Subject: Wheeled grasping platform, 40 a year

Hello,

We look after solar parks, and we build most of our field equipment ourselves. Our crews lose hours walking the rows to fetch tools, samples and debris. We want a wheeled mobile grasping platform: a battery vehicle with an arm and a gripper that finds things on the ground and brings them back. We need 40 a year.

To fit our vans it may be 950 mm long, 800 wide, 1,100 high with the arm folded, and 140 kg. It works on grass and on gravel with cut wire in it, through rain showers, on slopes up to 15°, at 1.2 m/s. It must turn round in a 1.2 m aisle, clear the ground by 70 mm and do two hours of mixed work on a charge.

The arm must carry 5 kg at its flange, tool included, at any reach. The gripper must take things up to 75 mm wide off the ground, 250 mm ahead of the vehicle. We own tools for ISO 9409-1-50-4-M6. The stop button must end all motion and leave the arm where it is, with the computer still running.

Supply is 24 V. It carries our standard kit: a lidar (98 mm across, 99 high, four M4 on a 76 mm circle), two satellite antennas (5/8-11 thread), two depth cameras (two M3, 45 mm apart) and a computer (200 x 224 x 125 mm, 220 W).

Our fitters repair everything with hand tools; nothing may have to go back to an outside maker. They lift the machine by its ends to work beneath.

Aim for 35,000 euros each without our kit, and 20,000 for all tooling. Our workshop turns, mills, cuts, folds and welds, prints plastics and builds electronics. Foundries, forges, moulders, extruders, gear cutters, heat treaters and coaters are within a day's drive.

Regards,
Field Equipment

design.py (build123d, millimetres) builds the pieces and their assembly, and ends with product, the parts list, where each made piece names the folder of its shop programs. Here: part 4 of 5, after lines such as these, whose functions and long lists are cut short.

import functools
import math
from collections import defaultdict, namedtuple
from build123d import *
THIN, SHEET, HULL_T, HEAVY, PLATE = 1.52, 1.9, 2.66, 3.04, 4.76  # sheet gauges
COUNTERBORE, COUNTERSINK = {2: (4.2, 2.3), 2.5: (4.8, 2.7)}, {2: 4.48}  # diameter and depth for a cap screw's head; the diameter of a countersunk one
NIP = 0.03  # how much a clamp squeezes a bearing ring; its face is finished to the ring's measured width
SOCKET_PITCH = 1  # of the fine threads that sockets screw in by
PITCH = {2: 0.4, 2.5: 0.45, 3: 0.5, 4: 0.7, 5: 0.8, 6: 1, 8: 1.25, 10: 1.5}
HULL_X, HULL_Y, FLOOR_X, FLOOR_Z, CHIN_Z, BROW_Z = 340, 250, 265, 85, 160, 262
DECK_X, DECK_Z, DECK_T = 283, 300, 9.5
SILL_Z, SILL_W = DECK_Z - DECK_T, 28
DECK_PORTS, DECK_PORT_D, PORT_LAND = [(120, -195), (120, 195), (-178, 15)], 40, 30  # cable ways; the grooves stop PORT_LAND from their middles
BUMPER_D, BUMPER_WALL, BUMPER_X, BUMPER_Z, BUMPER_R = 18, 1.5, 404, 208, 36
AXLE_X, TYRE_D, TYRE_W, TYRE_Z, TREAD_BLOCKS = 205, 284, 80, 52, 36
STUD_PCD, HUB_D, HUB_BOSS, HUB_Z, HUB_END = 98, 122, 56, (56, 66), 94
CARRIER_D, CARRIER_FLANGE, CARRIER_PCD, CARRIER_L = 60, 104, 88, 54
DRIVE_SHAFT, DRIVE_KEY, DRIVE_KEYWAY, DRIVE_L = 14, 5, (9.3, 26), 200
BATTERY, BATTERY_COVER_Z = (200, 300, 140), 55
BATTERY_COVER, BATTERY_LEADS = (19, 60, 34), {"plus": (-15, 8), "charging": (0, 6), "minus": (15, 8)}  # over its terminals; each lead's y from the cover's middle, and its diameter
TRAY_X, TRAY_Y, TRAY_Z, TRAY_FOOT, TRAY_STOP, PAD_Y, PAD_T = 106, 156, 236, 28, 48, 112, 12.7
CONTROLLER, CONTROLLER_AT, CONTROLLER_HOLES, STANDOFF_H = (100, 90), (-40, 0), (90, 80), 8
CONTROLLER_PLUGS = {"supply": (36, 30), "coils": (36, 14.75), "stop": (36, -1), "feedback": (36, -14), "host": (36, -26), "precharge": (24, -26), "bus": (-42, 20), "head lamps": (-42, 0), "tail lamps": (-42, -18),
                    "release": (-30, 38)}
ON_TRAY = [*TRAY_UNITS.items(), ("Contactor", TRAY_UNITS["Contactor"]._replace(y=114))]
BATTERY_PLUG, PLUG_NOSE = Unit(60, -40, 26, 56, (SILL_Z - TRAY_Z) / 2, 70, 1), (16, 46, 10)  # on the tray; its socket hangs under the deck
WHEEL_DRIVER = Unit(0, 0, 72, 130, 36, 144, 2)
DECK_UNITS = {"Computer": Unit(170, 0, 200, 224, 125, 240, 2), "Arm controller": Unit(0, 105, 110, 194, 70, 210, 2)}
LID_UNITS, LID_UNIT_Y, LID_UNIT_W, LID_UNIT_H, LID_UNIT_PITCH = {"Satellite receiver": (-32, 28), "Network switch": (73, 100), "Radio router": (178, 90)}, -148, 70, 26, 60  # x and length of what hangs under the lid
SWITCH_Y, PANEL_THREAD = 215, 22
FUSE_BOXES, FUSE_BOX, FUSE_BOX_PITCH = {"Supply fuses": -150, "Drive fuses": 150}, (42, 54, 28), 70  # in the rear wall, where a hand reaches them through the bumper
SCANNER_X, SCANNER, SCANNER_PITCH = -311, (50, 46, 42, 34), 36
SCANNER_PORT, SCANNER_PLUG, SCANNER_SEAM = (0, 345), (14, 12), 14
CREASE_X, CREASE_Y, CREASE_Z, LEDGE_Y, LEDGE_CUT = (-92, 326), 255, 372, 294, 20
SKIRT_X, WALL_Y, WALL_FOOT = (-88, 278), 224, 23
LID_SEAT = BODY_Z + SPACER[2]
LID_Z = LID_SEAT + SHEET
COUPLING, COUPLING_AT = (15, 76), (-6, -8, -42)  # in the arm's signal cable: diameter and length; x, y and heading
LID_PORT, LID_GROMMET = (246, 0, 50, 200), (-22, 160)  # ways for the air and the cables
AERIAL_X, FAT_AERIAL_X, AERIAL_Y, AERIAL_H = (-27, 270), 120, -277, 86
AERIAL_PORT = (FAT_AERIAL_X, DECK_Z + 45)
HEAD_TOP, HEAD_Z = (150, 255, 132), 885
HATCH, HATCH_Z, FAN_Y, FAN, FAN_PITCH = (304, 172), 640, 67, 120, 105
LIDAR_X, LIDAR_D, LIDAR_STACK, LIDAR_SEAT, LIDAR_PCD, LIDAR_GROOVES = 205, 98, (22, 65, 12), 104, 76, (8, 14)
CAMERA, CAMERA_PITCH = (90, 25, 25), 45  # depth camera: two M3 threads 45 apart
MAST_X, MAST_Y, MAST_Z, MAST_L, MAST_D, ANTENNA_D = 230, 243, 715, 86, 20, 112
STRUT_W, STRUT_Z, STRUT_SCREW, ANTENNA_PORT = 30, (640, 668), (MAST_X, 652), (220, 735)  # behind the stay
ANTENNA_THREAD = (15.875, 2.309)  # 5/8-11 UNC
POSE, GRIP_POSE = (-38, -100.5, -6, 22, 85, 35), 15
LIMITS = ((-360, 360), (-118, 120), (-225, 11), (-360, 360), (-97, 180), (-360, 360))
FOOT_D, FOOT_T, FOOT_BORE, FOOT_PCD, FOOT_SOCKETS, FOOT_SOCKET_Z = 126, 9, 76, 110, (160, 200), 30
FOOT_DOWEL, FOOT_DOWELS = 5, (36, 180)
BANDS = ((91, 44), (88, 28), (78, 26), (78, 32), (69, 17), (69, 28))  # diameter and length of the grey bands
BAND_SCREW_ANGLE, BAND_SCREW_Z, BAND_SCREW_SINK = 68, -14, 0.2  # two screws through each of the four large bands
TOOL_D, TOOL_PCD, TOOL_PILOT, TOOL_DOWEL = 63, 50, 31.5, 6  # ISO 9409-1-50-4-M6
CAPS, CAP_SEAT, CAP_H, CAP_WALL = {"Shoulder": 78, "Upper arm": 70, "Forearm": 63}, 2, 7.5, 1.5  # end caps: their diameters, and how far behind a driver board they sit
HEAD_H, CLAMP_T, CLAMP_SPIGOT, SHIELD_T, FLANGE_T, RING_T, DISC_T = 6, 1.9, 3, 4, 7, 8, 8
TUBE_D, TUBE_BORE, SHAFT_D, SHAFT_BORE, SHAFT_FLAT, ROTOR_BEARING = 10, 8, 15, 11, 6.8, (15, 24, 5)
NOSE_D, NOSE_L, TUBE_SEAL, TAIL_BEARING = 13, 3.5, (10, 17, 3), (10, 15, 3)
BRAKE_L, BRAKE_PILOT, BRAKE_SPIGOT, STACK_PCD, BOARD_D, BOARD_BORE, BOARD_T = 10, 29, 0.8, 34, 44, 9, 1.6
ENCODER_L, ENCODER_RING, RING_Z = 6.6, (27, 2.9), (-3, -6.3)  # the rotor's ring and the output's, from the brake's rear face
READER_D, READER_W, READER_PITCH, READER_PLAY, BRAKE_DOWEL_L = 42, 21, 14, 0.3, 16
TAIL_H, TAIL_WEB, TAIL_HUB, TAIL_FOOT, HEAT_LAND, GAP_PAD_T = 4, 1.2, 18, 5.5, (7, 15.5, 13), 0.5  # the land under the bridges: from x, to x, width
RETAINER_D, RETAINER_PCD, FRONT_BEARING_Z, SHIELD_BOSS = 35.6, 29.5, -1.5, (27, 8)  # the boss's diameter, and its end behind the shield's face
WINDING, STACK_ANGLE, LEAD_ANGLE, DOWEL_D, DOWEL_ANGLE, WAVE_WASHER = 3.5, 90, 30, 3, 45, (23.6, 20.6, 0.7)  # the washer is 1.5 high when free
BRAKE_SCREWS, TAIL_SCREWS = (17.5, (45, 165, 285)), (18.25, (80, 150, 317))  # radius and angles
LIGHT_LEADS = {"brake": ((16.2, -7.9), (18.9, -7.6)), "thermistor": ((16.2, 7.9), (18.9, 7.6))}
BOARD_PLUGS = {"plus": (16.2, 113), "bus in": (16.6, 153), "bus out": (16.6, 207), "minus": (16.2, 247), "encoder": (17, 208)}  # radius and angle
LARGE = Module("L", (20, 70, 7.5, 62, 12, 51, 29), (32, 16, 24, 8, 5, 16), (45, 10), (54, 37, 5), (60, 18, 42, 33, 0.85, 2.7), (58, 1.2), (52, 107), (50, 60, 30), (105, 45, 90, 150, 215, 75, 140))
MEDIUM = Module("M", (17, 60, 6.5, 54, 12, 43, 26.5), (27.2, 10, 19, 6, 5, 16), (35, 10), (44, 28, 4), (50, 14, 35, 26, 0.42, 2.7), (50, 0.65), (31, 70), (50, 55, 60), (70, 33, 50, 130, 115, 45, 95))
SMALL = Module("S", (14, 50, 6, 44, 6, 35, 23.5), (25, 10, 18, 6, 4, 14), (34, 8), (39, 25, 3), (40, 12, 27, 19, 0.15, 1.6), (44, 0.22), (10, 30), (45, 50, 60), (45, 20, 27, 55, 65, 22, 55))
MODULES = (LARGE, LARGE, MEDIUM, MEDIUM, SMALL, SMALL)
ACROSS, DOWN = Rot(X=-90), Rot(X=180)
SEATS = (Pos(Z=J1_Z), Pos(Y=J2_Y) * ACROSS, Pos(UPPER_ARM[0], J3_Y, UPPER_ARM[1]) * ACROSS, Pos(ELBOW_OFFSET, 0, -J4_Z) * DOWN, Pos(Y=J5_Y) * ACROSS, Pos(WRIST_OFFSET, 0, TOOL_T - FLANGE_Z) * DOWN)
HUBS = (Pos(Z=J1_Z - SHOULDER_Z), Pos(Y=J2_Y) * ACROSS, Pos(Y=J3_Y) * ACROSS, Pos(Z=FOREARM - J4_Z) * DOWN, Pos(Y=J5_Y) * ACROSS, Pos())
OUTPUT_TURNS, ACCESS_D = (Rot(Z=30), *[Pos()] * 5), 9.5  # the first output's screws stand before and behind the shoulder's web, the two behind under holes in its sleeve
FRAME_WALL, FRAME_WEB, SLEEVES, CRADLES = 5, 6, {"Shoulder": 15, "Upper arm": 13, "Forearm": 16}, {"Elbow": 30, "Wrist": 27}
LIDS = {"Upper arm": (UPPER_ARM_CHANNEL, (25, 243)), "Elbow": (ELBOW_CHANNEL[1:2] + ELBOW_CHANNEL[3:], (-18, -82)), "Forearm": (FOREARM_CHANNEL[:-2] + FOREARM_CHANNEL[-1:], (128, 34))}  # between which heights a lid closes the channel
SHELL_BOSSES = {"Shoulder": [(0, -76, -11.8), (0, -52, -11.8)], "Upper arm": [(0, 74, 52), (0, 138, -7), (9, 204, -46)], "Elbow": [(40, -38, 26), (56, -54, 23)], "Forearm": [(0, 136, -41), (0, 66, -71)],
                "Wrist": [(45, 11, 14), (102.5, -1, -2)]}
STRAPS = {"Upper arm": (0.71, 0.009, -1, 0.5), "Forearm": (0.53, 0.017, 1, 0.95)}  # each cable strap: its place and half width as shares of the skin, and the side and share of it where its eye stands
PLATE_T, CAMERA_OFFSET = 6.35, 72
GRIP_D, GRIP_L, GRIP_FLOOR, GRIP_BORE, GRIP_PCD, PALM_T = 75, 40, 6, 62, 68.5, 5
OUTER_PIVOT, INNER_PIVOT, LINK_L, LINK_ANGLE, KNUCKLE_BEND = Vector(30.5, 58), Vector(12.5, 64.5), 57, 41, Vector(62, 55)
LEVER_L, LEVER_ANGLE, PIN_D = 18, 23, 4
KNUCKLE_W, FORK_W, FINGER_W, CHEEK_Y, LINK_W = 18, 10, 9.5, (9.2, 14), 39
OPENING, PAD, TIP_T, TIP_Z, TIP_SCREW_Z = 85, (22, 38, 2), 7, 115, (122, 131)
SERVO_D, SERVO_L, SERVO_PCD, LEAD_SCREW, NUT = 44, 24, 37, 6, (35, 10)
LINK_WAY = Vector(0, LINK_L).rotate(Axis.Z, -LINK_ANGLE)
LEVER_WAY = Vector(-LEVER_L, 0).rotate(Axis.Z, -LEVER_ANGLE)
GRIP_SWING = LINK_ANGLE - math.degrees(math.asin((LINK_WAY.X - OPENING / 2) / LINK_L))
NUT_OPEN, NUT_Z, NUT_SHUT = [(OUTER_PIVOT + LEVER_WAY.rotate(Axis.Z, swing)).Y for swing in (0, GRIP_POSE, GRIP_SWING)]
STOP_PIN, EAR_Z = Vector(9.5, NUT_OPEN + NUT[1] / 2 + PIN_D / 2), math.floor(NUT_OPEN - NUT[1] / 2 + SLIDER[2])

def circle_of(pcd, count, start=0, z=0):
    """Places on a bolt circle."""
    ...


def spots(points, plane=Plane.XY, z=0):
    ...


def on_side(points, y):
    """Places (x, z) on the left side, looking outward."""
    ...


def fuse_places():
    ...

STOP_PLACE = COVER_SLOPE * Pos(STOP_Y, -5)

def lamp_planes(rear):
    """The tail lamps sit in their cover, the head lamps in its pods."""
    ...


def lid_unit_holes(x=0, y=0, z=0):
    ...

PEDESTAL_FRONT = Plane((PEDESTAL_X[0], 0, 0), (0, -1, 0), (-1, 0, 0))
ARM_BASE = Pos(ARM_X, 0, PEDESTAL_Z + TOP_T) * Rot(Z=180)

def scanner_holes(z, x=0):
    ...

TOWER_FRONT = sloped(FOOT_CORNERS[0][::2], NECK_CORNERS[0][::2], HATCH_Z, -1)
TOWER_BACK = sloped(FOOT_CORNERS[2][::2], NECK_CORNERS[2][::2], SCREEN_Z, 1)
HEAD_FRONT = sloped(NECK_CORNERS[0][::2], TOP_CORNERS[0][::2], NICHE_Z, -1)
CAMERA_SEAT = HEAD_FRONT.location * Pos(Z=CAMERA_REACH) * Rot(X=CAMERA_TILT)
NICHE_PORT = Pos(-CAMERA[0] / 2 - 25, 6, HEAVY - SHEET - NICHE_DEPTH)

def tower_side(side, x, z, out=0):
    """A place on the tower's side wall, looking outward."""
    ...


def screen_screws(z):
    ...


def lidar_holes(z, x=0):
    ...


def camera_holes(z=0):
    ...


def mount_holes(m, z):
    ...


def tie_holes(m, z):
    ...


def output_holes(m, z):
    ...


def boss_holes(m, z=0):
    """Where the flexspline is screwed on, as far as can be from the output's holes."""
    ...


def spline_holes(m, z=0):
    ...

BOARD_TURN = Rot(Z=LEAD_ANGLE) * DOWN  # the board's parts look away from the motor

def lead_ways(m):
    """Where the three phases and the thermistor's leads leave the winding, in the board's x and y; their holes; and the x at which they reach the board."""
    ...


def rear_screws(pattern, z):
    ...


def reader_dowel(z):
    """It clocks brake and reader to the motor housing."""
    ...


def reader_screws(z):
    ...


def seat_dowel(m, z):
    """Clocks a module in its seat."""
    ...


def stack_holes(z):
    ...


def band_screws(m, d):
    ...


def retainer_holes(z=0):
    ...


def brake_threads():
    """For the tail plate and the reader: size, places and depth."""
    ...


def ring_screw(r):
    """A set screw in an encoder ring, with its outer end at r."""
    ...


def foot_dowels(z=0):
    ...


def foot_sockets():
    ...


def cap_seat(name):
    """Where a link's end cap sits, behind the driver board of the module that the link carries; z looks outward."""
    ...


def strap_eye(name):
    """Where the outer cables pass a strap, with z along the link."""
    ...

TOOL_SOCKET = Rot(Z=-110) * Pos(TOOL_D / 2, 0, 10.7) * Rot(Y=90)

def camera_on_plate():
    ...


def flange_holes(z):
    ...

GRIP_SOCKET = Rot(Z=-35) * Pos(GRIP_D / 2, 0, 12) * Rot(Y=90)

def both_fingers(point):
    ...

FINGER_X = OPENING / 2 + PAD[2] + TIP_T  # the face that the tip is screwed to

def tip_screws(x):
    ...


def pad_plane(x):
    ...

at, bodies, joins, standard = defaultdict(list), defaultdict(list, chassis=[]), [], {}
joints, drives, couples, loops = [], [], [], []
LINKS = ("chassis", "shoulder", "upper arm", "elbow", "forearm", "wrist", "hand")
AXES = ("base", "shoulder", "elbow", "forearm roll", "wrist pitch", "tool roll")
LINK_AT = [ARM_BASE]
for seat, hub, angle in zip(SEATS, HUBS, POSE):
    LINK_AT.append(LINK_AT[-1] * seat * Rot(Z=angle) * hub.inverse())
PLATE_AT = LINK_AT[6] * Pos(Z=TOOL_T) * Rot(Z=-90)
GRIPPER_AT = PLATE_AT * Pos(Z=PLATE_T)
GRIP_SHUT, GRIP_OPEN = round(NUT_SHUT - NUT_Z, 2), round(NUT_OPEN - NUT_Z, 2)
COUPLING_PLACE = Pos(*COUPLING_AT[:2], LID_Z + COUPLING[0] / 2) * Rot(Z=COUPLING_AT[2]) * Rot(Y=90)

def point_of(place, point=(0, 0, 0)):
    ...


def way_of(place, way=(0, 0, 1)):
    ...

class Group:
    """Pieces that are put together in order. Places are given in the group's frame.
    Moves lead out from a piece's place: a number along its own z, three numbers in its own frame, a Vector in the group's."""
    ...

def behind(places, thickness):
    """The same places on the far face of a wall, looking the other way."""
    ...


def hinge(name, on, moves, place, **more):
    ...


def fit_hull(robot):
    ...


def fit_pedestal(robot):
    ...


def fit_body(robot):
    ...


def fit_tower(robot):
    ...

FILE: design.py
def fit_module(group, joint):
    """Builds one joint module aside, and screws it into the link before it. Its housings go together with flange sealant."""
    m, axis, fixed, moved, out = MODULES[joint], AXES[joint], LINKS[joint], LINKS[joint + 1], Rot(Z=POSE[joint]) * OUTPUT_TURNS[joint]
    frame, spun, size = LINK_AT[joint] * SEATS[joint], f"{axis} rotor", f"{m.name} "
    output = Group(f"{axis} output", frame * out, moved)
    flange = output.put(size + "output flange")
    output.put(size + "cable tube", Pos(), m.bearing_z - 5, press=flange)
    output.dowel(DOWEL_D, 8, Pos(m.dowel_r, 0, -3.5), flange)
    inner = output.copy(size + "output bearing inner ring", Pos(Z=m.bearing_z))
    output.put(size + "output bearing outer ring", Pos(Z=m.bearing_z), m.board_z, body=fixed, along=[inner])
    output.put(size + "bearing clamp", Pos(Z=m.bearing_z), m.board_z)
    cup = output.put(size + "flexspline", Pos(Z=m.cup_z), m.board_z)
    output.screws("Cap", m.boss_m, m.boss_l, behind(boss_holes(m, m.cup_z), 3))

    front = Group(f"{axis} front bearing", frame * Pos(Z=m.gear_z), fixed)
    _, front_ring = front.bearing("Rotor bearing", Pos(Z=FRONT_BEARING_Z - ROTOR_BEARING[2]), 15, spun, press=front.put(size + "bearing shield"))
    front.put("Bearing retainer", Pos(Z=FRONT_BEARING_Z - NIP), 10)
    front.screws("Countersunk", 2, 4, retainer_holes(FRONT_BEARING_Z - NIP + THIN))

    rotor = Group(spun, frame, spun)
    shaft = rotor.put(size + "rotor shaft")
    magnets = rotor.put(size + "motor rotor", Pos(Z=m.stack_z), 45, glue=shaft)
    rotor.take(front, 25)
    rotor.body = fixed
    _, rear_ring = rotor.bearing("Rotor bearing", Pos(Z=m.floor_z - ROTOR_BEARING[2]), -25, spun)
    joins.extend([ring, shaft, "press"] for ring in (front_ring, rear_ring))
    rotor.body = spun
    cam = rotor.put(size + "wave generator", Pos(Z=m.gear_z), 15, press=shaft)
    carrier = rotor.put("Seal carrier", Pos(Z=m.nose_z), 10, press=shaft)
    rotor.put("Tube seal", Pos(Z=m.nose_z + NOSE_L + 0.5), 10, press=carrier)

    can = Group(f"{axis} motor housing", frame, fixed)
    housing = can.put(size + "motor housing")
    can.dowel(DOWEL_D, 8, seat_dowel(m, m.seat_z + 4) * DOWN, housing)
    can.dowel(DOWEL_D, BRAKE_DOWEL_L, reader_dowel(m.floor_z), housing)
    stator = can.put(size + "motor stator", Pos(Z=m.stack_z), 45, glue=housing)
    can.put("Wave washer", Pos(Z=m.floor_z - ROTOR_BEARING[2] - WAVE_WASHER[2]), 50)

    tail = Group(f"{axis} tail plate", frame * Pos(Z=m.tail_z), fixed)
    plate = tail.put("Tail plate")
    tail.bearing("Tail bearing", Pos(Z=-TAIL_BEARING[2]), 15, moved, press=plate)
    tail.put("Gap pad", Pos(Z=GAP_PAD_T - TAIL_H) * BOARD_TURN, 5, glue=plate)

    module = Group(f"{axis} module", frame, fixed)
    module.put(size + "gear housing")
    module.take(output, 110)
    band = module.put(f"Joint band {joint + 1}", Pos(), 55)
    module.put(size + "output seal", Pos(Z=0.5 - HEAD_H), 15, press=band)
    module.put(size + "circular spline", Pos(Z=m.gear_z), -70)
    module.take(rotor, -80)
    module.screws("Button", 3, 20, behind(spline_holes(m, m.gear_z), SHIELD_T))
    module.take(can, -60)
    module.screws("Cap", 3, m.tie_l, tie_holes(m, -3))
    module.screws("Countersunk", 2, 6, band_screws(m, BANDS[joint][0] - 2 * BAND_SCREW_SINK))
    module.put(size + "brake", Pos(Z=m.back_z), -25, along=[module.copy(size + "brake disc", Pos(Z=m.back_z), spun)])
    module.screws("Cap", 2.5, 10, rear_screws(BRAKE_SCREWS, m.brake_z + BRAKE_SPIGOT + COUNTERBORE[2.5][1]), 25)
    for name, z, r, length, body in (("Rotor", RING_Z[0], SHAFT_FLAT, 5, spun), ("Output", RING_Z[1], TUBE_D / 2, 6, moved)):
        module.put(f"{name} encoder ring", Pos(Z=m.brake_z + z), -15, body=body)
        module.put(f"Set screw M2x{length}", Pos(Z=m.brake_z + z) * ring_screw(r + length), 15, body=body)
    module.put("Encoder reader", Pos(Z=m.brake_z), -15)
    module.screws("Cap", 2, 8, reader_screws(m.tail_z + READER_PLAY + COUNTERBORE[2][1]), 15)
    module.take(tail, -15)
    module.screws("Cap", 2.5, 10, rear_screws(TAIL_SCREWS, m.tail_z - TAIL_WEB + COUNTERBORE[2.5][1]), 18)
    module.put("Driver board", Pos(Z=m.board_z) * BOARD_TURN, 15)
    module.screws("Cap", 2.5, 5, [place * DOWN for place in stack_holes(m.board_z - BOARD_T)])
    group.take(module, 125)
    group.screws("Cap", 3, m.mount_l, [group.frame.inverse() * frame * place for place in mount_holes(m, -3)], body=fixed)
    hinge(axis, fixed, moved, frame, range=[limit - POSE[joint] for limit in LIMITS[joint]])
    hinge(spun, fixed, spun, frame)
    couples.append({"follows": spun, "drive": axis, "ratio": -100, "between": [cam, cup], "unit": True})
    drives.append({"joint": axis, "by": [stator, magnets], "rated": m.rated, "peak": m.peak, "speed": 180, "brake": True})


def fit_link(robot, joint):
    """Screws a link's frame to the output of the joint before it, and fits the next module. That is plugged in through the end cap, or, in a cradle, before the shells go on."""
    m, body, place = MODULES[joint], LINKS[joint + 1], LINK_AT[joint + 1]
    name = body.capitalize()
    hub, link, sideways = place * HUBS[joint] * OUTPUT_TURNS[joint], Group(body, place, body), name not in ("Shoulder", "Forearm")
    frame = link.put(f"{name} frame")
    if name in LIDS:
        link.put(f"{name} frame lid", Pos(), (0, 40, 0), weld=frame)
    link.put("Cable bush", HUBS[joint] * Pos(Z=DISC_T), *([30] if sideways else [6, Vector(0, 50, 0)]), glue=frame)
    if name in CRADLES:
        fit_module(link, joint + 1)
    if sideways:
        link.put(f"{name} right shell", Pos(), (0, -110, 0))
    robot.take(link, tuple(way_of(HUBS[joint], (0, 0, 30))))
    screws = [hub * hole for hole in output_holes(m, DISC_T)]
    if name == "Shoulder":  # all six come from above on the driver; two of them pass the seat's face 1 further out
        robot.screws("Cap", m.output_m, 14, screws[2::3], 40, Vector(way_of(place, (0, 1, 0))), 130, body=body)
        robot.screws("Cap", m.output_m, 14, screws[:2] + screws[3:5], 170, body=body)
    else:
        robot.screws("Cap", m.output_m, 14, screws, 15, *[] if sideways else [Vector(way_of(place, (0, 70, 0)))], body=body)
    if name == "Wrist":
        fit_tool_flange(robot)
    if not sideways:
        robot.put(f"{name} right shell", place, (0, -110, 0), body=body)
    robot.put(f"{name} left shell", place, (0, 110, 0), body=body)
    robot.several("Shell screw", [place * Pos(x, y - 4, z) * Rot(X=90) for x, z, y in SHELL_BOSSES[name]], 70, body=body)
    if name in CAPS:
        fit_module(robot, joint + 1)
    if name in STRAPS:
        strap = robot.copy(f"{name} strap", place, body)
        robot.steps.append({"put": [strap], "in_place": "tied"})
        joins.append([strap, f"{name} left shell-1", "tie"])


def fit_tool_flange(robot):
    hand = LINK_AT[6]
    flange = robot.put("Tool flange", hand, 20, body="hand")
    robot.screws("Cap", 3, 14, [hand * place for place in output_holes(MODULES[5], DISC_T)], body="hand")
    robot.put("Cable bush", hand * Pos(Z=DISC_T), 20, body="hand", glue=flange)
    robot.put("Tool socket", hand * TOOL_SOCKET, 15, body="hand")


def fit_finger(gripper, side, turn, palm):
    knuckle, link, finger = f"{side} knuckle", f"{side} inner link", f"{side} finger"
    pivot = lambda point: turn * Pos(point.X, 0, point.Y) * ACROSS
    reach, lever_pin = LINK_WAY.rotate(Axis.Z, GRIP_POSE), OUTER_PIVOT + LEVER_WAY.rotate(Axis.Z, GRIP_POSE)
    pin = lambda group, length, point, tight_in, body: group.dowel(PIN_D, length, pivot(point) * Pos(Z=-length / 2), tight_in, body)
    lever = Group(knuckle, GRIPPER_AT, knuckle)
    arm = lever.put("Knuckle", pivot(OUTER_PIVOT) * Rot(Z=-GRIP_POSE) * pivot(OUTER_PIVOT).inverse() * turn)
    pin(lever, KNUCKLE_W, lever_pin, arm, knuckle)
    gripper.take(lever, tuple(way_of(turn, (40, 0, 0))))
    pin(gripper, 2 * CHEEK_Y[1], OUTER_PIVOT, palm, "hand")
    strut = gripper.put("Inner link", turn * Pos(INNER_PIVOT.X, 0, INNER_PIVOT.Y) * Rot(Y=LINK_ANGLE - GRIP_POSE), 40, body=link)
    for end in (Pos(), DOWN):
        gripper.dowel(PIN_D, 10, pivot(INNER_PIVOT) * end * Pos(Z=LINK_W / 2 - 10), palm)
    jaw = Group(finger, GRIPPER_AT * turn * Pos((reach - LINK_WAY).X, 0, (reach - LINK_WAY).Y), finger)
    jaw.put("Finger")
    jaw.put("Finger pad", pad_plane(OPENING / 2).location, -10, glue=jaw.put("Finger tip", Pos(), (-15, 0, 0)))
    jaw.screws("Button", 3, 12, tip_screws(FINGER_X + 6))
    gripper.take(jaw, 40)
    pin(gripper, KNUCKLE_W, OUTER_PIVOT + reach, arm, knuckle)
    pin(gripper, LINK_W + 1, INNER_PIVOT + reach, strut, link)
    shut, wide = math.ceil(GRIP_SWING - GRIP_POSE), GRIP_POSE + 1
    hinge(knuckle, "hand", knuckle, GRIPPER_AT * pivot(OUTER_PIVOT), range=[-shut, wide])
    hinge(link, "hand", link, GRIPPER_AT * pivot(INNER_PIVOT), range=[-shut, wide])
    hinge(finger, knuckle, finger, GRIPPER_AT * pivot(OUTER_PIVOT + reach), range=[-wide, shut])
    tip, slot = GRIPPER_AT * pivot(INNER_PIVOT + reach), GRIPPER_AT * pivot(lever_pin)
    loops.append({"between": [finger, link], "at": point_of(tip), "axis": way_of(tip)})
    loops.append({"between": ["gripper nut", knuckle], "type": "slot", "at": point_of(slot), "axis": way_of(slot), "along": way_of(slot, (1, 0, 0))})


def fit_hand(robot):
    plate = Group("camera plate", PLATE_AT, "hand")
    plate.put("Camera plate")
    plate.put("Depth camera", camera_on_plate(), 20, along=[plate.copy("Depth camera glass", camera_on_plate())])
    plate.screws("Button", 3, 10, [camera_on_plate() * place * DOWN for place in camera_holes(-PLATE_T)])
    robot.take(plate, 25)
    base = Group("gripper base", GRIPPER_AT, "hand")
    base.dowel(TOOL_DOWEL, 18, Pos(0, TOOL_PCD / 2, GRIP_FLOOR) * DOWN, base.put("Gripper base"))
    robot.take(base, 25)
    robot.screws("Cap", 6, 20, [GRIPPER_AT * place for place in flange_holes(GRIP_FLOOR)], 60, body="hand")
    robot.put("Gripper gland", GRIPPER_AT * GRIP_SOCKET, 15, body="hand")
    gripper = Group("gripper", GRIPPER_AT, "hand")
    palm = gripper.put("Gripper palm")
    screw = gripper.copy("Gripper lead screw", Pos(Z=GRIP_L), "lead screw")
    servo = gripper.put("Gripper servo", Pos(Z=GRIP_L), -40, along=[screw])
    gripper.screws("Button", 3, 10, circle_of(SERVO_PCD, 2, 90, GRIP_L + PALM_T))
    nut = gripper.put("Gripper nut", Pos(Z=NUT_Z), 30, body="gripper nut")
    open_stops = [gripper.dowel(PIN_D, 2 * CHEEK_Y[1], Pos(pin.X, -CHEEK_Y[1], pin.Y) * ACROSS, palm) for pin in both_fingers(STOP_PIN)]
    joints.append({"name": "grip", "type": "slide", "on": "hand", "moves": "gripper nut", "at": point_of(GRIPPER_AT, (0, 0, NUT_Z)), "axis": way_of(GRIPPER_AT), "range": [GRIP_SHUT, GRIP_OPEN]})
    hinge("lead screw", "hand", "lead screw", GRIPPER_AT)
    couples.append({"follows": "lead screw", "drive": "grip", "ratio": -360 / PITCH[LEAD_SCREW], "between": [screw, nut]})
    drives.append({"joint": "grip", "by": [servo, screw], "rated": 500, "peak": 800, "speed": 15})
    for side, turn in (("right", Pos()), ("left", Rot(Z=180))):
        fit_finger(gripper, side, turn, palm)
    robot.take(gripper, 35)
    robot.screws("Cap", 3, 12, [GRIPPER_AT * place for place in circle_of(GRIP_PCD, 4, 45, GRIP_L + PALM_T)], body="hand")
    return [*[{"joint": "grip", "at": GRIP_OPEN, "between": [nut, pin]} for pin in open_stops], {"joint": "grip", "at": GRIP_SHUT, "between": ["Finger pad-1", "Finger pad-2"]}]


def fit_arm(robot):
    """The first module is plugged to the foot's sockets from below, before the foot goes on its dowels."""
    base = Group("arm base", ARM_BASE)
    base.put("Arm foot")
    fit_module(base, 0)
    for name, place in zip(("Arm plug", "Arm signal plug"), foot_sockets()):
        base.put(name, place, 15)
    for place in foot_dowels(-5):
        robot.dowel(FOOT_DOWEL, 10, ARM_BASE * place, "Top plate-1")
    robot.take(base, 20)
    robot.screws("Cap", 5, 16, [ARM_BASE * place for place in circle_of(FOOT_PCD, 5, 0, FOOT_T)])
    for joint in range(5):
        fit_link(robot, joint)
    for name in CAPS:
        robot.put(f"{name} cap", LINK_AT[LINKS.index(name.lower())] * cap_seat(name), 20, body=name.lower(), snap=f"{name} right shell-1")
    return fit_hand(robot)


# ================================================================ Cables
# The arm's harness. A core: its diameter, the plugs that it leaves and reaches, how far it lies from the hollow shaft's axis, its height on its plug, and its colour
CORES, CORE_BEND = {"plus": (2.2, "plus", "plus", 1.5, 5, "red"), "bus": (2, "bus out", "bus in", -1.5, 2.5, "black"), "minus": (2.2, "minus", "minus", 1.5, 5, "black")}, 7.5

HARNESS_WAYS = (
    [(0, 0, -109), (0, -3, -99), (3, -24, -91), (11, -36, -73), (8, -36, -43)],
    [(0, 60, 0), (5, 73, 3), (3, 85, 39), (-8, 74, 71), (-8, 44, 104), (-11, 5, 150), (-8, -24, 190), (0, -25, 209), (15, -37, 220), (25, -60, 231), (41, -63, 254)],
    [(0, 23, 0), (6, 43, 0), (22, 55, -2), (38, 55, -6), (59, 34, -19), (67, 19, -34), (70, 13, -47)],
    [(0, -1, 153), (11, -11, 145), (11, -29, 135), (6, -46, 101), (9, -55, 78), (5, -57, 55), (-1, -71, 44), (9, -72, 25)],
    [(0, 20, 0), (4, 34, 0), (18, 39, 4), (45, 27, 3), (66, 28, 6), (73, 28, 11), (76, 21, 15)],
    [(0, 2, 5), (0, 2, 13), (-1, -3, 16), (-4, -9, 13)],
)
ARRIVALS = {0: 305, 1: 265, 3: 90}  # at which angle it comes over the edge of the next board, where it comes from behind
SERVICE_LOOP = [(10, 60, 560), (70, 10, 500), (120, 50, 470), (95, 125, 470), (35, 120, 490)]  # the outer cables' slack lies on the lid


def on(*points, body="chassis", frame=Pos()):
    return [(body, (frame * Pos(point)).position, None) for point in points]


def straight(place, start, end):
    """Runs along the z of a place, as through a grommet."""
    return [("chassis", (place * Pos(Z=z)).position, Vector(way_of(place, (0, 0, math.copysign(1, end - start))))) for z in (start, end)]


def on_link(k, *points):
    return on(*points, body=LINKS[k], frame=LINK_AT[k])


def cable(d, *stations, colour="black"):
    """A cable that runs smoothly through its stations; plain points lie on the chassis."""
    stations = [each for station in stations for each in (station if isinstance(station, list) else on(station))]
    chords = [(b - a).normalized() for (_, a, _), (_, b, _) in zip(stations, stations[1:])]
    ways = [(a + b).normalized() for a, b in zip(chords[:1] + chords, chords + chords[-1:])]
    return {"d": d, "finish": f"{colour} rubber", "through": [[body, point_of(Pos(point)), way_of(Pos(), way if fixed is None else fixed)] for (body, point, fixed), way in zip(stations, ways)]}


def from_plug(name, x=0, y=0):
    """Rises from a plug of the controller board, and leans toward x, y."""
    return on((0, 0, 7), (x, y, 21), frame=Pos(*CONTROLLER_AT, TRAY_Z + STANDOFF_H + BOARD_T) * Pos(CONTROLLER_PLUGS[name]))


def through_deck(port, x=0, y=0):
    return on((DECK_PORTS[port][0] + x, DECK_PORTS[port][1] + y, DECK_Z - 4))


def battery_lead(name):
    """Rises from under the terminals' cover, close to the power tray, and bends over into the plug."""
    (y, d), x, z, r = BATTERY_LEADS[name], BATTERY[0] / 2 + BATTERY_COVER[0] - 6, TRAY_Z + 20, 30
    y, bend = BATTERY_PLUG.y + y, [Pos(x - r, 0, z - r) * Rot(Y=-angle) for angle in (0, 45, 90)]
    return cable(d, (x, y, FLOOR_Z + BATTERY_COVER_Z + BATTERY_COVER[2]), [("chassis", Vector(point_of(place, (r, y, 0))), Vector(way_of(place))) for place in bend], (BATTERY_PLUG.x + BATTERY_PLUG.length / 2, y, z),
                 colour="black" if name == "minus" else "red")


def hull_cables():
    driver = HULL_X - HULL_T - WHEEL_DRIVER.height
    supply, drive = [lambda y, z, middle=middle: on((HULL_X - FUSE_BOX[2], middle + y, BUMPER_Z + z), (HULL_X - FUSE_BOX[2] - 18, middle + y, BUMPER_Z + z)) for middle in FUSE_BOXES.values()]
    switch = lambda y, z: on((295, y - SWITCH_Y, BUMPER_Z + z), (280, y - SWITCH_Y, BUMPER_Z + z))
    fuse = lambda y: on((0, y, -FUSE_BOX[2]), (0, y, -FUSE_BOX[2] - 18), frame=fuse_places()["Main fuse"])
    socket = lambda name: on(*[(BATTERY_PLUG.x + BATTERY_PLUG.length / 2 + x, BATTERY_PLUG.y + BATTERY_LEADS[name][0], SILL_Z - 14) for x in (0, 30)])
    runs = [*map(battery_lead, BATTERY_LEADS),
            cable(8, socket("plus"), (155, -62, 252), (210, -72, 213), fuse(14)[::-1], colour="red"),
            cable(8, fuse(-14), (246, -124, 187), (238, -177, 202), (255, -203, 205), switch(4, -3)[::-1], colour="red"),
            cable(8, switch(-4, -3), (234, -209, 207), (219, -157, 227), (186, -64, 254), (131, 24, 252), (76, 32, 262), colour="red"),
            cable(5, switch(0, 5), (255, -202, 217), (258, -177, 222), supply(-20, 12)[::-1], colour="red"),
            cable(8, (66, 62, 262), (66, 92, 262), colour="red"),
            cable(8, (76, 128, 262), (140, 130, 258), (240, 135, 226), drive(-18, 12)[::-1], colour="red"),
            cable(2.5, (42, 62, 256), (30, 75, 257), (16, 69, 258), (24, 20, 254), (23, -26, 250), colour="red"),
            cable(2.5, (34, -26, 250), (39, -8, 251), (54, 4, 251), (80, 9, 250), (89, 30, 248), (90, 52, 246), colour="red"),
            cable(2.5, (76, 120, 250), (85, 115, 248), (90, 102, 244), colour="red"),
            cable(2.5, from_plug("precharge", 3, -5), (0, -45, 272), (12, -48, 262), (16, -48, 254)),
            cable(3, from_plug("release", 2, 6), (-51, 91, 282), (11, 170, 268), (85, 194, 275), through_deck(1, -8, 7), (94, 199, 336), (55, 192, 348)),
            cable(8, socket("minus"), (158, -5, 243), (195, 72, 208), (242, 122, 202), drive(-18, -12)[::-1]),
            cable(6, drive(-6, -13), (272, 133, 191), (264, 98, 189), (272, 2, 204), (268, -100, 196), (277, -123, 195), supply(18, -12)[::-1]),
            cable(6, socket("charging"), (149, -14, 265), (192, 80, 266), (228, 170, 246), (270, 208, 216), (310, SWITCH_Y, BUMPER_Z), colour="red"),
            cable(9, drive(-6, 0), (263, 134, 211), (244, 100, 219), (264, 62, 224), (driver, 48, 226)),
            cable(9, drive(6, 12), (220, 161, 241), (140, 159, 270), (20, 158, 277), (-110, 136, 277), (-240, 58, 244), (-driver, 42, 226)),
            cable(7, drive(18, 12), (225, 176, 232), (150, 188, 256), through_deck(1, 0, -4), (100, 186, 335), (55, 175, 348)),
            cable(6, drive(6, 0), (235, 135, 208), (195, 60, 226), (165, -70, 236), (130, -110, 248), (95, -116, 252)),
            cable(5, supply(18, 12), (214, -115, 231), (150, -88, 268), (60, -82, 276), (19, -45, 272), (18, 35, 252), (13, 66, 253), (0, 80, 256), colour="red"),
            cable(4, supply(-6, 12), (200, -158, 238), (120, -156, 258), (35, -152, 258), (12, -128, 254), (-8, -112, 252), colour="red"),
            cable(3, supply(6, 12), (205, -111, 249), (150, -35, 275), (90, -3, 283), (33, 8, 279), from_plug("supply", 9, -2)[::-1], colour="red"),
            cable(4, from_plug("stop", 9, -4), (23, -36, 283), (62, -93, 283), (190, -170, 262), (240, -216, 222), (269, -218, 220), on((0, 0, -54), (0, 0, -40), frame=STOP_PLACE)),
            cable(4, from_plug("host", 9, -9), (12, -80, 281), (60, -150, 279), (98, -182, 272), through_deck(0, -7, 3), (112, -170, 345), (112, -112, 360)),
            cable(4, from_plug("bus", -12), (-115, 20, 270), (-240, 10, 240), (-driver, 8, 230)),
            cable(4, (-driver, -10, 232), (-240, -30, 246), (-111, -20, 276), (89, 9, 284), (242, -29, 246), (driver, -10, 232)),
            cable(6, (-45, 130, 256), (-38, 165, 259), (20, 200, 263), (97, 205, 265), through_deck(1, 10, 2), (131, 165, 346), (135, 112, 358)),
            cable(4, (-45, -125, 254), (-39, -165, 256), (20, -199, 262), (97, -211, 267), through_deck(0, 0, -8), (105, -191, 380), (95, -165, LID_SEAT - LID_UNIT_H))]
    for _, unit in (pair for pair in ON_TRAY if pair[0] == "Contactor"):
        for name, z in (("coils", 272), ("feedback", 266)):
            runs.append(cable(2.5, from_plug(name, 5, 5), (14, unit.y - 14, z + 3), (unit.x - unit.length / 2, unit.y + 4, z)))
    for way in (-1, 1):
        for side, plane in zip((-way, way), lamp_planes(rear=way > 0)):
            lamp = on((0, 0, -36), (0, 0, -20), frame=Rot(Z=90 - 90 * way) * plane.location)
            runs.append(cable(8, (way * driver, 22 * side, 192), (way * 262, 10 * side, 180), (way * 222, 14 * side, 152), (way * AXLE_X, (HULL_Y - DRIVE_L) * side, TYRE_D / 2)))
            detour = [from_plug("head lamps", -9), (-130, 30 * side, 262)] if way < 0 else [from_plug("tail lamps", 9), (-30, -16, 280), (20, -10, 282), (130, 10 * side, 274)]
            runs.append(cable(3, *detour, (way * 235, 80 * side, 245), lamp))
    return runs


def body_cables():
    top, under = DECK_Z + DECK_UNITS["Computer"].height, LID_SEAT - LID_UNIT_H
    down_tower = lambda y: on((228, y, 700), (238, y, 540), (LID_PORT[0], y, LID_Z))
    runs = [cable(6, (LIDAR_X, 0, HEAD_Z + PLATE), (208, 0, 840), down_tower(0), (232, -3, 440), (200, -8, 436), (125, -70, 440), (110, LID_UNIT_Y + LID_UNIT_W / 2, 444)),
            cable(4, on((-CAMERA[0] / 2, 0, 14), (-59, 3, 11), (-68, 6, 1), frame=CAMERA_SEAT), straight(HEAD_FRONT.location * NICHE_PORT, 12, -8), (205, 65, 838), (218, 36, 775), down_tower(14), (LID_PORT[0], 14, top)),
            cable(5, on((25, -80, -10), (25, -125, -22), frame=TOWER_BACK.location), (LID_PORT[0], 25, LID_Z), (LID_PORT[0], 25, top)),
            cable(4, (SCANNER_X + SCANNER[0] / 2 + SCANNER_PLUG[1], *SCANNER_PORT), straight(spots([SCANNER_PORT], PEDESTAL_FRONT)[0], 6, -10), (-195, 10, 330), through_deck(2), (-160, -60, 268), (-100, -170, 262), (60, -215, 262), through_deck(0, 9, 0), (126, -180, 380), (112, -168, under)),
            cable(5, (85, -112, 400), (85, -135, 408), (80, -145, under)),
            cable(5, (45, -130, under), (40, -110, 405), (20, 0, 390), (5, 40, DECK_Z + DECK_UNITS["Arm controller"].height)),
            cable(4, (110, -140, under), (120, -140, 414), (140, -140, 414), (150, -140, under)),
            cable(4, (-32, -125, under), (-22, -105, 410), (30, -70, 402), (70, -65, 400))]
    for side in (-1, 1):
        socket, hole = (MAST_X - 30, side * MAST_Y, MAST_Z + MAST_L - 18), tower_side(side, *ANTENNA_PORT)
        runs.append(cable(3, socket, (202, side * 236, 755), straight(hole, 6, -8), (225, side * 110, 690), (240, side * 70, 540), (238, side * 70, LID_Z + 6), (205, side * 60 - 10, 440),
                          (40, -95 + 6 * side, 442), (-18, -120 + 4 * side, 444)))
        runs.append(cable(2.5, on((side * FAN_Y, -FAN / 2, -14), (side * FAN_Y, -110, -22), frame=TOWER_FRONT.location), (238, -side * 48, 490), (LID_PORT[0], -side * 45, LID_Z), (LID_PORT[0], -side * 45, top)))
    for k, x in enumerate((AERIAL_X[0], FAT_AERIAL_X, AERIAL_X[1])):
        runs.append(cable(3, (x, AERIAL_Y, CREASE_Z - 10), (x + 8 * (1 - k), AERIAL_Y + 8, CREASE_Z - 24), *[(FAT_AERIAL_X + 30 * (k - 1), -258, DECK_Z + 42)] * (k != 1),
                          straight(Pos(X=5 * (k - 1)) * on_side([AERIAL_PORT], WALL_Y)[0], 6, -8), (150 + 12 * k, -180, 380), (170 + 14 * k, -165, under)))
    return runs


def on_board(k, *places):
    """Places on the driver board of a joint, as radius, angle and height over its parts' side."""
    frame = LINK_AT[k] * SEATS[k] * Pos(Z=MODULES[k].board_z) * BOARD_TURN
    return on(*[Vector(r, 0, BOARD_T + high).rotate(Axis.Z, angle) for r, angle, high in places], body=LINKS[k], frame=frame)


def alongside(stations, aside):
    """A core that starts aside from a way, and follows it without a twist."""
    points, core = [point for _, point, _ in stations], []
    for (body, point, _), before, after in zip(stations, points[:1] + points, points[1:] + points[-1:]):
        way = (after - before).normalized()
        aside = (aside - way * aside.dot(way)).normalized() * aside.length
        core.append((body, point + aside, None))
    return core


def harness(k, core):
    """One core from a joint's board, through its hollow shaft and the next link, to the next board."""
    d, start, end, aside, high, colour = CORES[core]
    r, angle = BOARD_PLUGS[start]
    bend = [(aside + CORE_BEND * (1 - math.sin(t)), angle, CORE_BEND * math.cos(t) - 2) for t in map(math.radians, (0, 30, 60, 90))]
    leaving = on_board(k, (r, angle, high), *bend, (aside, angle, -12))
    way = on((0, 0, -10), (0, 0, 2), body=LINKS[k + 1], frame=LINK_AT[k] * SEATS[k]) + on_link(k + 1, *HARNESS_WAYS[k])
    aside = leaving[-1][1] - on_board(k, (0, 0, -12))[0][1]
    if k == 5:
        return cable(d, leaving, alongside(way, aside), on((0, 0, -16), (0, 0, -6), body="hand", frame=LINK_AT[6] * TOOL_SOCKET))
    (r, angle), up = BOARD_PLUGS[end], -Vector(way_of(LINK_AT[k + 1] * SEATS[k + 1]))
    if k not in ARRIVALS:
        return cable(d, leaving, alongside(way, aside), on_board(k + 1, (r, angle, high)), colour=colour)
    turn = (ARRIVALS[k] - angle + 180) % 360 - 180
    steps = round(abs(turn) / 60)
    onward = on_board(k + 1, *[(BOARD_D / 2 + 1, angle + turn * n / steps, 5) for n in range(steps - 1, 0, -1)], (r, angle, high))
    *way, (body, edge, _) = alongside(way + on_board(k + 1, (BOARD_D / 2 + 2.7, ARRIVALS[k], -2)), aside)
    heading = up.cross(onward[0][1] - edge).cross(up).normalized()
    return cable(d, leaving, way, [(body, edge, up), (body, edge + (up + heading) * CORE_BEND, heading)], onward, colour=colour)


def motor_leads(k):
    """They drop straight from the winding through the housing's floor, and bend toward the board behind it."""
    m, frame = MODULES[k], LINK_AT[k] * SEATS[k] * BOARD_TURN
    lead = lambda d, *points, **more: cable(d, [(LINKS[k], Vector(point_of(frame, (x, y, -z))), Vector(way_of(frame))) for x, y, z in points], **more)
    from_winding = lambda d, start, end, **more: lead(d, (*start, m.floor_z + 0.5), (*start, m.back_z), (*end, m.board_z), **more)
    *phases, (x, y, _, _) = lead_ways(m)
    runs = [from_winding(m.lead_d, (u, v), (end, v), colour="red") for u, v, _, end in phases]
    runs += [from_winding(0.8, (x, y + aside), pad) for aside, pad in zip((0.45, -0.45), LIGHT_LEADS["thermistor"])]
    return runs + [lead(1, (*pad, m.brake_z + BRAKE_SPIGOT), (*pad, m.board_z)) for pad in LIGHT_LEADS["brake"]]


def arm_cables():
    plug = lambda k: on((0, 0, 40), frame=ARM_BASE * foot_sockets()[k])
    grommet = lambda x, y: on((x + 10, y - 14, 36), frame=Pos(*LID_GROMMET, LID_Z)) + straight(Pos(*LID_GROMMET, LID_Z) * Pos(x, y), 5, -8)
    top = DECK_Z + DECK_UNITS["Arm controller"].height
    runs = [cable(6, plug(0), (-76, -48, 464), (-35, -70, 470), (30, -70, 464), (68, 10, 464), (50, 100, 472), grommet(5, 0), (-12, 160, top)),
            cable(5, plug(1), (-68, 31, 466), on((0, 0, -COUPLING[1] / 2 - 12), (0, 0, -COUPLING[1] / 2), frame=COUPLING_PLACE)),
            cable(5, on((0, 0, COUPLING[1] / 2), (0, 0, COUPLING[1] / 2 + 8), frame=COUPLING_PLACE), (44, -66, 472), (10, -105, 466), (-45, -85, 480), (-52, 0, 492), (-35, 90, 490), grommet(0, -5), (-24, 150, top))]
    for core, (d, _, end, _, high, colour) in CORES.items():
        socket, (r, angle) = ARM_BASE * foot_sockets()[core == "bus"], BOARD_PLUGS[end]
        runs.append(cable(d, on(*[(0, {"plus": 1.5, "minus": -1.5}.get(core, 0), z) for z in (-6, -12)], frame=socket), on_board(0, (r, angle, high)), colour=colour))
        runs += [harness(k, core) for k in range(6 if core == "bus" else 5)]
    runs += [lead for k in range(6) for lead in motor_leads(k)]
    runs.append(cable(3, on((0, 0, -6), body="hand", frame=GRIPPER_AT * GRIP_SOCKET), on((25, -14.5, 14.5), (24.6, -9, 21), (21.7, -3.8, 28), body="hand", frame=GRIPPER_AT)))
    starts = [on((-CAMERA[0] / 2, 0, 10), (-58, 0, 0), body="hand", frame=PLATE_AT * camera_on_plate()) + on((-55, 66, -50), body="hand", frame=PLATE_AT) + on_link(5, (104, -30, 30), (70, -24, 58), (20, -28, 58)),
              on((0, 0, 10), (3, 0, 22), body="hand", frame=GRIPPER_AT * GRIP_SOCKET) + on((54, -38, -22), body="hand", frame=GRIPPER_AT) + on_link(5, (70, 62, -20), (35, 55, 38))]
    ends = [[(-10, 120, 430), (40, 90, 412), (70, 85, 410)], [(-30, 172, top)]]
    for side, start, end in zip((-1, 1), starts, ends):
        eye = lambda k, name: on(*[(2 * side, 0, z) for z in (8, -8)], body=LINKS[k], frame=LINK_AT[k] * strap_eye(name))
        slack = [(x, y + 4 * side, z + 3 * side) for x, y, z in SERVICE_LOOP]
        runs.append(cable(3.5, start, eye(4, "Forearm"), on_link(4, (43, 2 * side - 12, 150)), on_link(3, (123, 2 * side - 8, -150), (120, 2 * side - 28, -100), (85, 2 * side - 62, -68)),
                          on_link(2, (40, 2 * side - 95, 250)), eye(2, "Upper arm"), *slack, grommet(-5, 3 * side), *end))
    return runs


def cables():
    return hull_cables() + body_cables() + arm_cables()


# ================================================================ Bill of materials
STEEL_SHEET, ALLOY_SHEET, ALLOY, STRONG_ALLOY = "steel DC01", "aluminium 5052-H32", "aluminium 6061-T6", "aluminium 7075-T6"
BLACK, GRAPHITE, YELLOW, WHITE, GREY = "#17171a paint", "#3b3e46 paint", "#f4c400 paint", "#f4f4f2 paint", "#9a9ca0 anodised"
# The link frames are heat treated to T6, 80 HB at least, before they are milled. Their lids are welded on first (TIG, 4008 filler), and harden with them
CAST_ALLOY, LID_ALLOY, STAINLESS = "aluminium A356", "aluminium 6061-T4", "stainless steel 304"
ANODISED, BRIGHT, RUBBER = "#1c1c1f anodised", "aluminium", "black rubber"
WHEEL_MOTOR = "brushless planetary gear motor 24 V 350 W, 30 to 1, with encoder and 1 N m brake"
# The joints' motors, brakes, encoders, seals and output bearings are of catalogue types, but are ordered to the sizes of the modules
ENCODER = "dual magnetic encoder kit, absolute 17 bit, with Wiegand turn counter, 5 V supply, 3.3 V SPI, read head with metal sleeves"
SEALED_BEARING, THIN_BEARING = "sealed ball bearing 6802-2RS, 15 x 24 x 5", "ball bearing 6700, 10 x 15 x 3"
SERVO = "brushless geared servo motor 24 V 30 W, 900 rpm, with encoder, driver and M6 lead screw"


def made(material, finish, **more):
    return {"material": material, "finish": finish, **more}


def bought(what, finish, grams, **more):
    return {"bought": what, "finish": finish, "grams": grams, **more}


def tapped(d, places, depth, pitch=None):
    return [{"male": False, "d": d, "pitch": pitch or PITCH[d], "from": point_of(place), "to": point_of(place, (0, 0, -depth))} for place in places]


def stud(d, start, end, pitch=None):
    return {"male": True, "d": d, "pitch": pitch or PITCH[d], "from": [0, 0, start], "to": [0, 0, end]}


def module_pieces(m):
    reducer = f"strain wave reducer, high-torque cup component set {m.frame}, 100 to 1, {m.rated} N m"
    motor = f"frameless torque motor {m.stator_d} x {m.stack}, 24 V, {m.motor_torque} N m, with thermistor"
    brake = f"slim spring-applied brake {m.brake_torque} N m, 24 V, held off at 12 V, bore 15, with a steel body"
    bearing = f"crossed roller bearing {m.bore} x {m.spline} x {m.bearing_w}"
    spline, cup, cam, rollers, stator, rotor, magnet = m.grams
    pieces = {**{name: made(ALLOY, BRIGHT) for name in ("gear housing", "bearing shield", "motor housing")}, **{name: made(STRONG_ALLOY, BRIGHT) for name in ("output flange", "bearing clamp", "rotor shaft")},
              "cable tube": made(STAINLESS, "steel"), "brake disc": bought(brake, "steel", 10),
              "brake": bought(brake, "blackened steel", magnet - 10, threads=[thread for sizes in brake_threads() for thread in tapped(*sizes)]),
              "circular spline": bought(reducer, "steel", spline), "flexspline": bought(reducer, "steel", cup), "wave generator": bought(reducer, "steel", cam),
              "motor stator": bought(motor, "copper", stator), "motor rotor": bought(motor, "steel", rotor),
              "output bearing outer ring": bought(bearing, "steel", 0.6 * rollers), "output bearing inner ring": bought(bearing, "steel", 0.4 * rollers),
              "output seal": bought(f"slim rotary shaft seal {m.head_d} x {m.head_d + 7} x 2.5", RUBBER, 2, material="rubber NBR")}
    return {f"{m.name} {name}": piece for name, piece in pieces.items()}


PANEL_STUD = [stud(PANEL_THREAD, 0, -14, 1)]
PIECES = {
    "Hull pan": made(STEEL_SHEET, BLACK),
    "Hull side": made(STEEL_SHEET, BLACK),
    "Backing plate": made("mild steel S235", BLACK),
    "Deck": made(ALLOY, ANODISED),
    "Front cover": made(STEEL_SHEET, YELLOW),
    "Rear cover": made(STEEL_SHEET, YELLOW),
    "Lamp pod": made(STEEL_SHEET, YELLOW),
    "Deck seal": bought("rubber T-section sealing strip, cut to length", RUBBER, 15, material="rubber EPDM"),
    "Skirt seal": bought("closed-cell foam sealing tape 6 x 3, cut to length", RUBBER, 1, material="foam"),
    "Belly edging": bought("rubber angle trim for 3 mm sheet, cut to length", RUBBER, 28, material="rubber EPDM"),
    "Side trim": made(STEEL_SHEET, YELLOW),
    "Bumper bow": made("mild steel S235", BLACK),
    "Bumper post": made("mild steel S235", BLACK),
    "Head lamp": bought("LED head lamp 24 V 6 W", "black plastic", 70),
    "Head lamp lens": bought("LED head lamp 24 V 6 W", "clear", 8),
    "Tail lamp": bought("LED tail lamp 24 V 2 W", "black plastic", 70),
    "Tail lamp lens": bought("LED tail lamp 24 V 2 W", "red plastic", 8),
    "Axle carrier": made(ALLOY, ANODISED),
    "Axle": made("alloy steel 42CrMo4", "blackened steel"),
    "Bearing spacer": made("steel C45", "blackened steel"),
    "Wheel hub": made(STRONG_ALLOY, BRIGHT, threads=tapped(10, circle_of(STUD_PCD, 4, 0, HUB_Z[1]), HUB_Z[1] - HUB_Z[0])),
    "Axle washer": made("mild steel S235", "zinc steel"),
    "Rim": made(ALLOY, BLACK),
    "Wheel bearing outer ring": {"bought": "BEARING 6005"},
    "Wheel bearing inner ring": {"bought": "BEARING 6005"},
    "Axle seal": bought("rotary shaft seal 35 x 47 x 7, type A", RUBBER, 9, material="rubber NBR"),
    "Axle key": bought("parallel key DIN6885 A 6 x 6 x 22", "steel", 6, material="steel C45"),
    "Wheel stud": {"bought": "ROD M10x30"},
    "Wheel washer": {"bought": "ISO7089 M10"},
    "Wheel nut": {"bought": "DIN1587 M10", "finish": "chrome"},
    "Tyre": bought("solid honeycomb block tyre 284 x 80, stretched on an 8 inch rim", RUBBER, 1500, material="rubber NR"),
    "Wheel motor": bought(WHEEL_MOTOR, "black paint", 3900, threads=tapped(6, circle_of(CARRIER_PCD, 4, 45, -HULL_T), 8)),
    "Wheel motor shaft": bought(WHEEL_MOTOR, "steel", 100),
    "Battery": bought("LiFePO4 battery pack 25.6 V 50 Ah with protection board, thermistor, its own 150 A fuse, fused charging port and covered terminals", "blue plastic", 12500),
    "Battery pad": made("foam", RUBBER),
    "Battery side pad": made("foam", RUBBER),
    "Battery plug": bought("plug of a blind-mate drawer connector, touch-proof, 2 x 120 A and 2 x 30 A", "black plastic", 70),
    "Battery socket": bought("floating socket of a blind-mate drawer connector, 2 x 120 A and 2 x 30 A", "black plastic", 70),
    "Belly plate": made(STEEL_SHEET, BLACK),
    "Battery tray": made(STEEL_SHEET, "zinc steel"),
    "Contactor": bought("contactor 100 A with a 24 V coil and a mirror contact", "black plastic", 200),
    "Precharge resistor": bought("aluminium-clad resistor 10 ohm 50 W", BRIGHT, 35),
    "Precharge relay": bought("relay 20 A with a 24 V coil and one make contact", "black plastic", 30),
    "Brake chopper": bought("brake chopper with its resistor, from 30.5 V, 50 W, 800 W for a moment", BRIGHT, 160),
    "Main fuse": bought("sealed panel fuse box with one 100 A fuse", "black plastic", 130),
    "Drive fuses": bought("sealed panel fuse box with minus bar: 50 A, 50 A, 30 A, 20 A", "black plastic", 130),
    "Supply fuses": bought("sealed panel fuse box with minus bar: 15 A, 7.5 A, 5 A", "black plastic", 130),
    "Computer converter": bought("DC converter 24 V to 19 V 15 A", BRIGHT, 330),
    "Sensor converter": bought("DC converter 24 V to 12 V 10 A", BRIGHT, 220),
    "Wheel driver": bought("two-channel servo driver 24 V 2 x 30 A, CAN, with a safe-torque-off input that also feeds its brake outputs", ANODISED, 480),
    "Controller board": made("FR4", "green plastic"),
    "Standoff": bought("male-female hexagon standoff M3 x 8 + 5", "brass", 2, threads=[stud(3, 0, -5), *tapped(3, [Pos(Z=STANDOFF_H)], 6.5)]),
    "Main switch": bought("battery isolator switch 100 A, 22 mm", "black plastic", 90, threads=PANEL_STUD),
    "Charging socket": bought("charging socket 29 V 20 A with cap, 22 mm", "black plastic", 40, threads=PANEL_STUD),
    "Stop button": bought("mushroom emergency stop switch, latching, two break contacts, for a 22 mm hole", "red plastic", 50, threads=PANEL_STUD),
    "Panel nut": bought("thin panel nut M22x1", "brass", 6, threads=tapped(PANEL_THREAD, [Pos(Z=4)], 4, 1)),
    "Lock nut": {"bought": "ISO10511 M4"},
    "Pedestal": made(STEEL_SHEET, GRAPHITE),
    "Pedestal front": made(STEEL_SHEET, GRAPHITE),
    "Pedestal back": made(STEEL_SHEET, GRAPHITE),
    "Pedestal foot": made(STEEL_SHEET, GRAPHITE),
    "Top plate": made("mild steel S235", GRAPHITE),
    "Scanner visor": made(STEEL_SHEET, BLACK),
    "Planar lidar": bought("planar lidar sensor 12 V 4 W", BRIGHT, 110, threads=tapped(3, [place * DOWN for place in scanner_holes(0)], 6)),
    "Planar lidar dome": bought("planar lidar sensor 12 V 4 W", "#101014 plastic", 30),
    "Body shell": made(STEEL_SHEET, GRAPHITE),
    "Left body wall": made(STEEL_SHEET, GRAPHITE),
    "Right body wall": made(STEEL_SHEET, GRAPHITE),
    "Body skirt": made(STEEL_SHEET, GRAPHITE),
    "Cable coupling": bought("M12 in-line connector pair, A-coded", "steel", 40),
    "Body lid": made(STEEL_SHEET, GRAPHITE),
    "Lid gasket": bought("closed-cell foam sealing tape 6 x 3, laid as a loop with a glued butt", RUBBER, 4, material="foam"),
    "Lid spacer": bought("aluminium spacer washer for M4, 4.3 x 11 x 2", BRIGHT, 0.4),
    "Computer": bought("industrial computer with graphics card 19 V 220 W", ANODISED, 5200),
    "Arm controller": bought("arm motion controller 24 V 500 W", BRIGHT, 1500),
    "Satellite receiver": bought("satellite receiver with inertial sensor 5 V 3 W", ANODISED, 90, threads=tapped(4, lid_unit_holes(), 8)),
    "Network switch": bought("gigabit network switch 12 V 5 W that feeds 12 V through its ports", ANODISED, 260, threads=tapped(4, lid_unit_holes(), 8)),
    "Radio router": bought("5G and Wi-Fi router 12 V 10 W", ANODISED, 240, threads=tapped(4, lid_unit_holes(), 8)),
    "Cable bush": bought("nylon edge bush for a 10 mm hole", "black plastic", 0.3, material="PA6"),
    "Lid grommet": bought("split rubber cable entry 25 mm for four cables", RUBBER, 4, material="rubber EPDM"),
    "Aerial grommet": bought("split rubber cable entry 25 mm for three cables", RUBBER, 4, material="rubber EPDM"),
    "Antenna grommet": bought("split rubber cable entry 10 mm for one cable", RUBBER, 1, material="rubber EPDM"),
    "Sensor grommet": bought("split rubber cable entry 14 mm for one cable", RUBBER, 2, material="rubber EPDM"),
    "Deck grommet": bought("rubber lining 40 x 33 for a 9.5 mm panel", RUBBER, 8, material="rubber EPDM"),
    "Port edging": bought("rubber edge trim for 2 mm sheet, cut to length", RUBBER, 20, material="rubber EPDM"),
    "Stub aerial": bought("Wi-Fi stub aerial with M8 stud", "black plastic", 35, threads=[stud(8, 0, -10)]),
    "Cellular aerial": bought("5G aerial with M8 stud", "black plastic", 80, threads=[stud(8, 0, -10)]),
    "Aerial nut": {"bought": "ISO4035 M8"},
    "Tower front": made(STEEL_SHEET, BLACK),
    "Left tower side": made(STEEL_SHEET, BLACK),
    "Right tower side": made(STEEL_SHEET, BLACK),
    "Fan hatch": made(STEEL_SHEET, BLACK),
    "Fan": bought("axial fan 120 x 120 x 25, 12 V 3 W", "black plastic", 150),
    "Fan guard": bought("fan guard with filter 120 x 120", "black plastic", 35),
    "Tower back": made(STEEL_SHEET, BLACK),
    "Screen": bought("12 inch panel screen 12 V 12 W", "black plastic", 1100, threads=tapped(3, [place * DOWN for place in screen_screws(0)], 5.5)),
    "Tower head": made(ALLOY_SHEET, "#c4c8d0 paint"),
    "Camera niche": made("PA12", BLACK),
    "Depth camera": bought("stereo depth camera 5 V 3 W", BRIGHT, 66, threads=tapped(3, [place * DOWN for place in camera_holes()], 5)),
    "Depth camera glass": bought("stereo depth camera 5 V 3 W", "#101014 plastic", 6),
    "Lidar seat": made(ALLOY_SHEET, "#c4c8d0 paint"),
    "Lidar": bought("16-line lidar sensor 12 V 12 W", BRIGHT, 340, threads=tapped(4, [place * DOWN for place in lidar_holes(0)], 8)),
    "Lidar window": bought("16-line lidar sensor 12 V 12 W", "#101014 plastic", 420),
    "Lidar cap": bought("16-line lidar sensor 12 V 12 W", BRIGHT, 110),
    "Left antenna stay": made(STEEL_SHEET, BLACK),
    "Right antenna stay": made(STEEL_SHEET, BLACK),
    "Antenna strut": made(STEEL_SHEET, BLACK),
    "Antenna mast": made(ALLOY, BRIGHT, threads=[stud(ANTENNA_THREAD[0], MAST_L + 16, MAST_L + 4, ANTENNA_THREAD[1])]),
    "Satellite antenna": bought("satellite survey antenna with 5/8-11 socket", "white plastic", 230, threads=tapped(ANTENNA_THREAD[0], [DOWN], 18, ANTENNA_THREAD[1])),
    "Arm foot": made(ALLOY, WHITE),
    "Arm plug": bought("M12 power connector, L-coded, socket and plug, 4 x 16 A, two contacts a pole", "steel", 35, threads=[stud(12, 0, -6, SOCKET_PITCH)]),
    "Arm signal plug": bought("M12 signal connector, A-coded, socket and plug, 5 x 4 A", "steel", 25, threads=[stud(12, 0, -6, SOCKET_PITCH)]),
    "Joint band 1": made(ALLOY, GREY),
    "Joint band 2": made(ALLOY, GREY),
    "Joint band 3": made(ALLOY, GREY),
    "Joint band 4": made(ALLOY, GREY),
    "Joint band 5": made(ALLOY, GREY),
    "Joint band 6": made(ALLOY, GREY),
    "Rotor bearing outer ring": bought(SEALED_BEARING, "steel", 4),
    "Rotor bearing inner ring": bought(SEALED_BEARING, "steel", 3),
    "Tail bearing outer ring": bought(THIN_BEARING, "steel", 0.9),
    "Tail bearing inner ring": bought(THIN_BEARING, "steel", 0.5),
    "Bearing retainer": made(STAINLESS, "steel"),
    "Seal carrier": made(STRONG_ALLOY, BRIGHT),
    "Tube seal": bought("rotary shaft seal 10 x 17 x 3, springless", RUBBER, 1, material="rubber NBR"),
    "Tail plate": made(ALLOY, BRIGHT),
    "Gap pad": bought("thermal gap pad, insulating, 3 W/m K", "grey plastic", 0.2, material="silicone"),
    "Set screw M2x5": {"bought": "ISO4026 M2x5"},
    "Set screw M2x6": {"bought": "ISO4026 M2x6"},
    "Wave washer": bought("wave spring washer for a 24 mm bearing seat, 1.5 free, 30 N at 0.7", "steel", 0.3, material="spring steel"),
    "Encoder reader": bought(ENCODER, "black plastic", 3),
    "Rotor encoder ring": bought(ENCODER, "blackened steel", 6, threads=tapped(2, [ring_screw(ENCODER_RING[0] / 2)], (ENCODER_RING[0] - SHAFT_D) / 2)),
    "Output encoder ring": bought(ENCODER, "blackened steel", 8, threads=tapped(2, [ring_screw(ENCODER_RING[0] / 2)], (ENCODER_RING[0] - TUBE_D) / 2)),
    "Driver board": made("FR4", "green plastic"),
    "Shoulder frame": made(CAST_ALLOY, BRIGHT),
    "Shoulder left shell": made("PA12", WHITE),
    "Shoulder right shell": made("PA12", WHITE),
    "Upper arm frame": made(CAST_ALLOY, BRIGHT),
    "Upper arm left shell": made("PA12", WHITE),
    "Upper arm right shell": made("PA12", WHITE),
    "Elbow frame": made(CAST_ALLOY, BRIGHT),
    "Elbow left shell": made("PA12", WHITE),
    "Elbow right shell": made("PA12", WHITE),
    "Forearm frame": made(CAST_ALLOY, BRIGHT),
    "Forearm left shell": made("PA12", WHITE),
    "Forearm right shell": made("PA12", WHITE),
    "Wrist frame": made(CAST_ALLOY, BRIGHT),
    "Wrist left shell": made("PA12", WHITE),
    "Wrist right shell": made("PA12", WHITE),
    "Upper arm frame lid": made(LID_ALLOY, BRIGHT),
    "Elbow frame lid": made(LID_ALLOY, BRIGHT),
    "Forearm frame lid": made(LID_ALLOY, BRIGHT),
    "Shoulder cap": made("PA12", WHITE),
    "Upper arm cap": made("PA12", WHITE),
    "Forearm cap": made("PA12", WHITE),
    "Shell screw": {"bought": "TAPPING 2.9x19"},
    "Upper arm strap": bought("hook-and-loop cable strap, long", "black fabric", 3, material="fabric"),
    "Forearm strap": bought("hook-and-loop cable strap, short", "black fabric", 3, material="fabric"),
    "Tool flange": made(ALLOY, BRIGHT),
    "Tool socket": bought("M8 keyed socket 4 A with cap", "black plastic", 2, threads=[stud(8, 0, -6, SOCKET_PITCH)]),
    "Gripper gland": bought("M8 connector, socket and keyed plug, 4 A", "steel", 5, threads=[stud(8, 0, -6, SOCKET_PITCH)]),
    "Camera plate": made(ALLOY, GREY),
    "Gripper base": made(ALLOY, ANODISED),
    "Gripper palm": made(STRONG_ALLOY, ANODISED),
    "Knuckle": made(STRONG_ALLOY, ANODISED),
    "Inner link": made(STRONG_ALLOY, ANODISED),
    "Finger": made(STRONG_ALLOY, ANODISED),
    "Finger tip": made(STRONG_ALLOY, ANODISED),
    "Finger pad": made("rubber", RUBBER),
    "Gripper nut": made("phosphor bronze", "bronze"),

    "Gripper servo": bought(SERVO, "black paint", 170, threads=tapped(3, circle_of(SERVO_PCD, 2, 90), 7)),
    "Gripper lead screw": bought(SERVO, "steel", 12, threads=[stud(LEAD_SCREW, STOP_PIN.Y - GRIP_L, 3)]),
    **module_pieces(LARGE), **module_pieces(MEDIUM), **module_pieces(SMALL),
}


def placed(name, piece):
    return [place * piece for place in at[name]]


if __name__ == "__main__":
    robot = Group("robot")
    for fit in (fit_hull, fit_pedestal, fit_body, fit_tower):
        fit(robot)
    stops = fit_arm(robot)
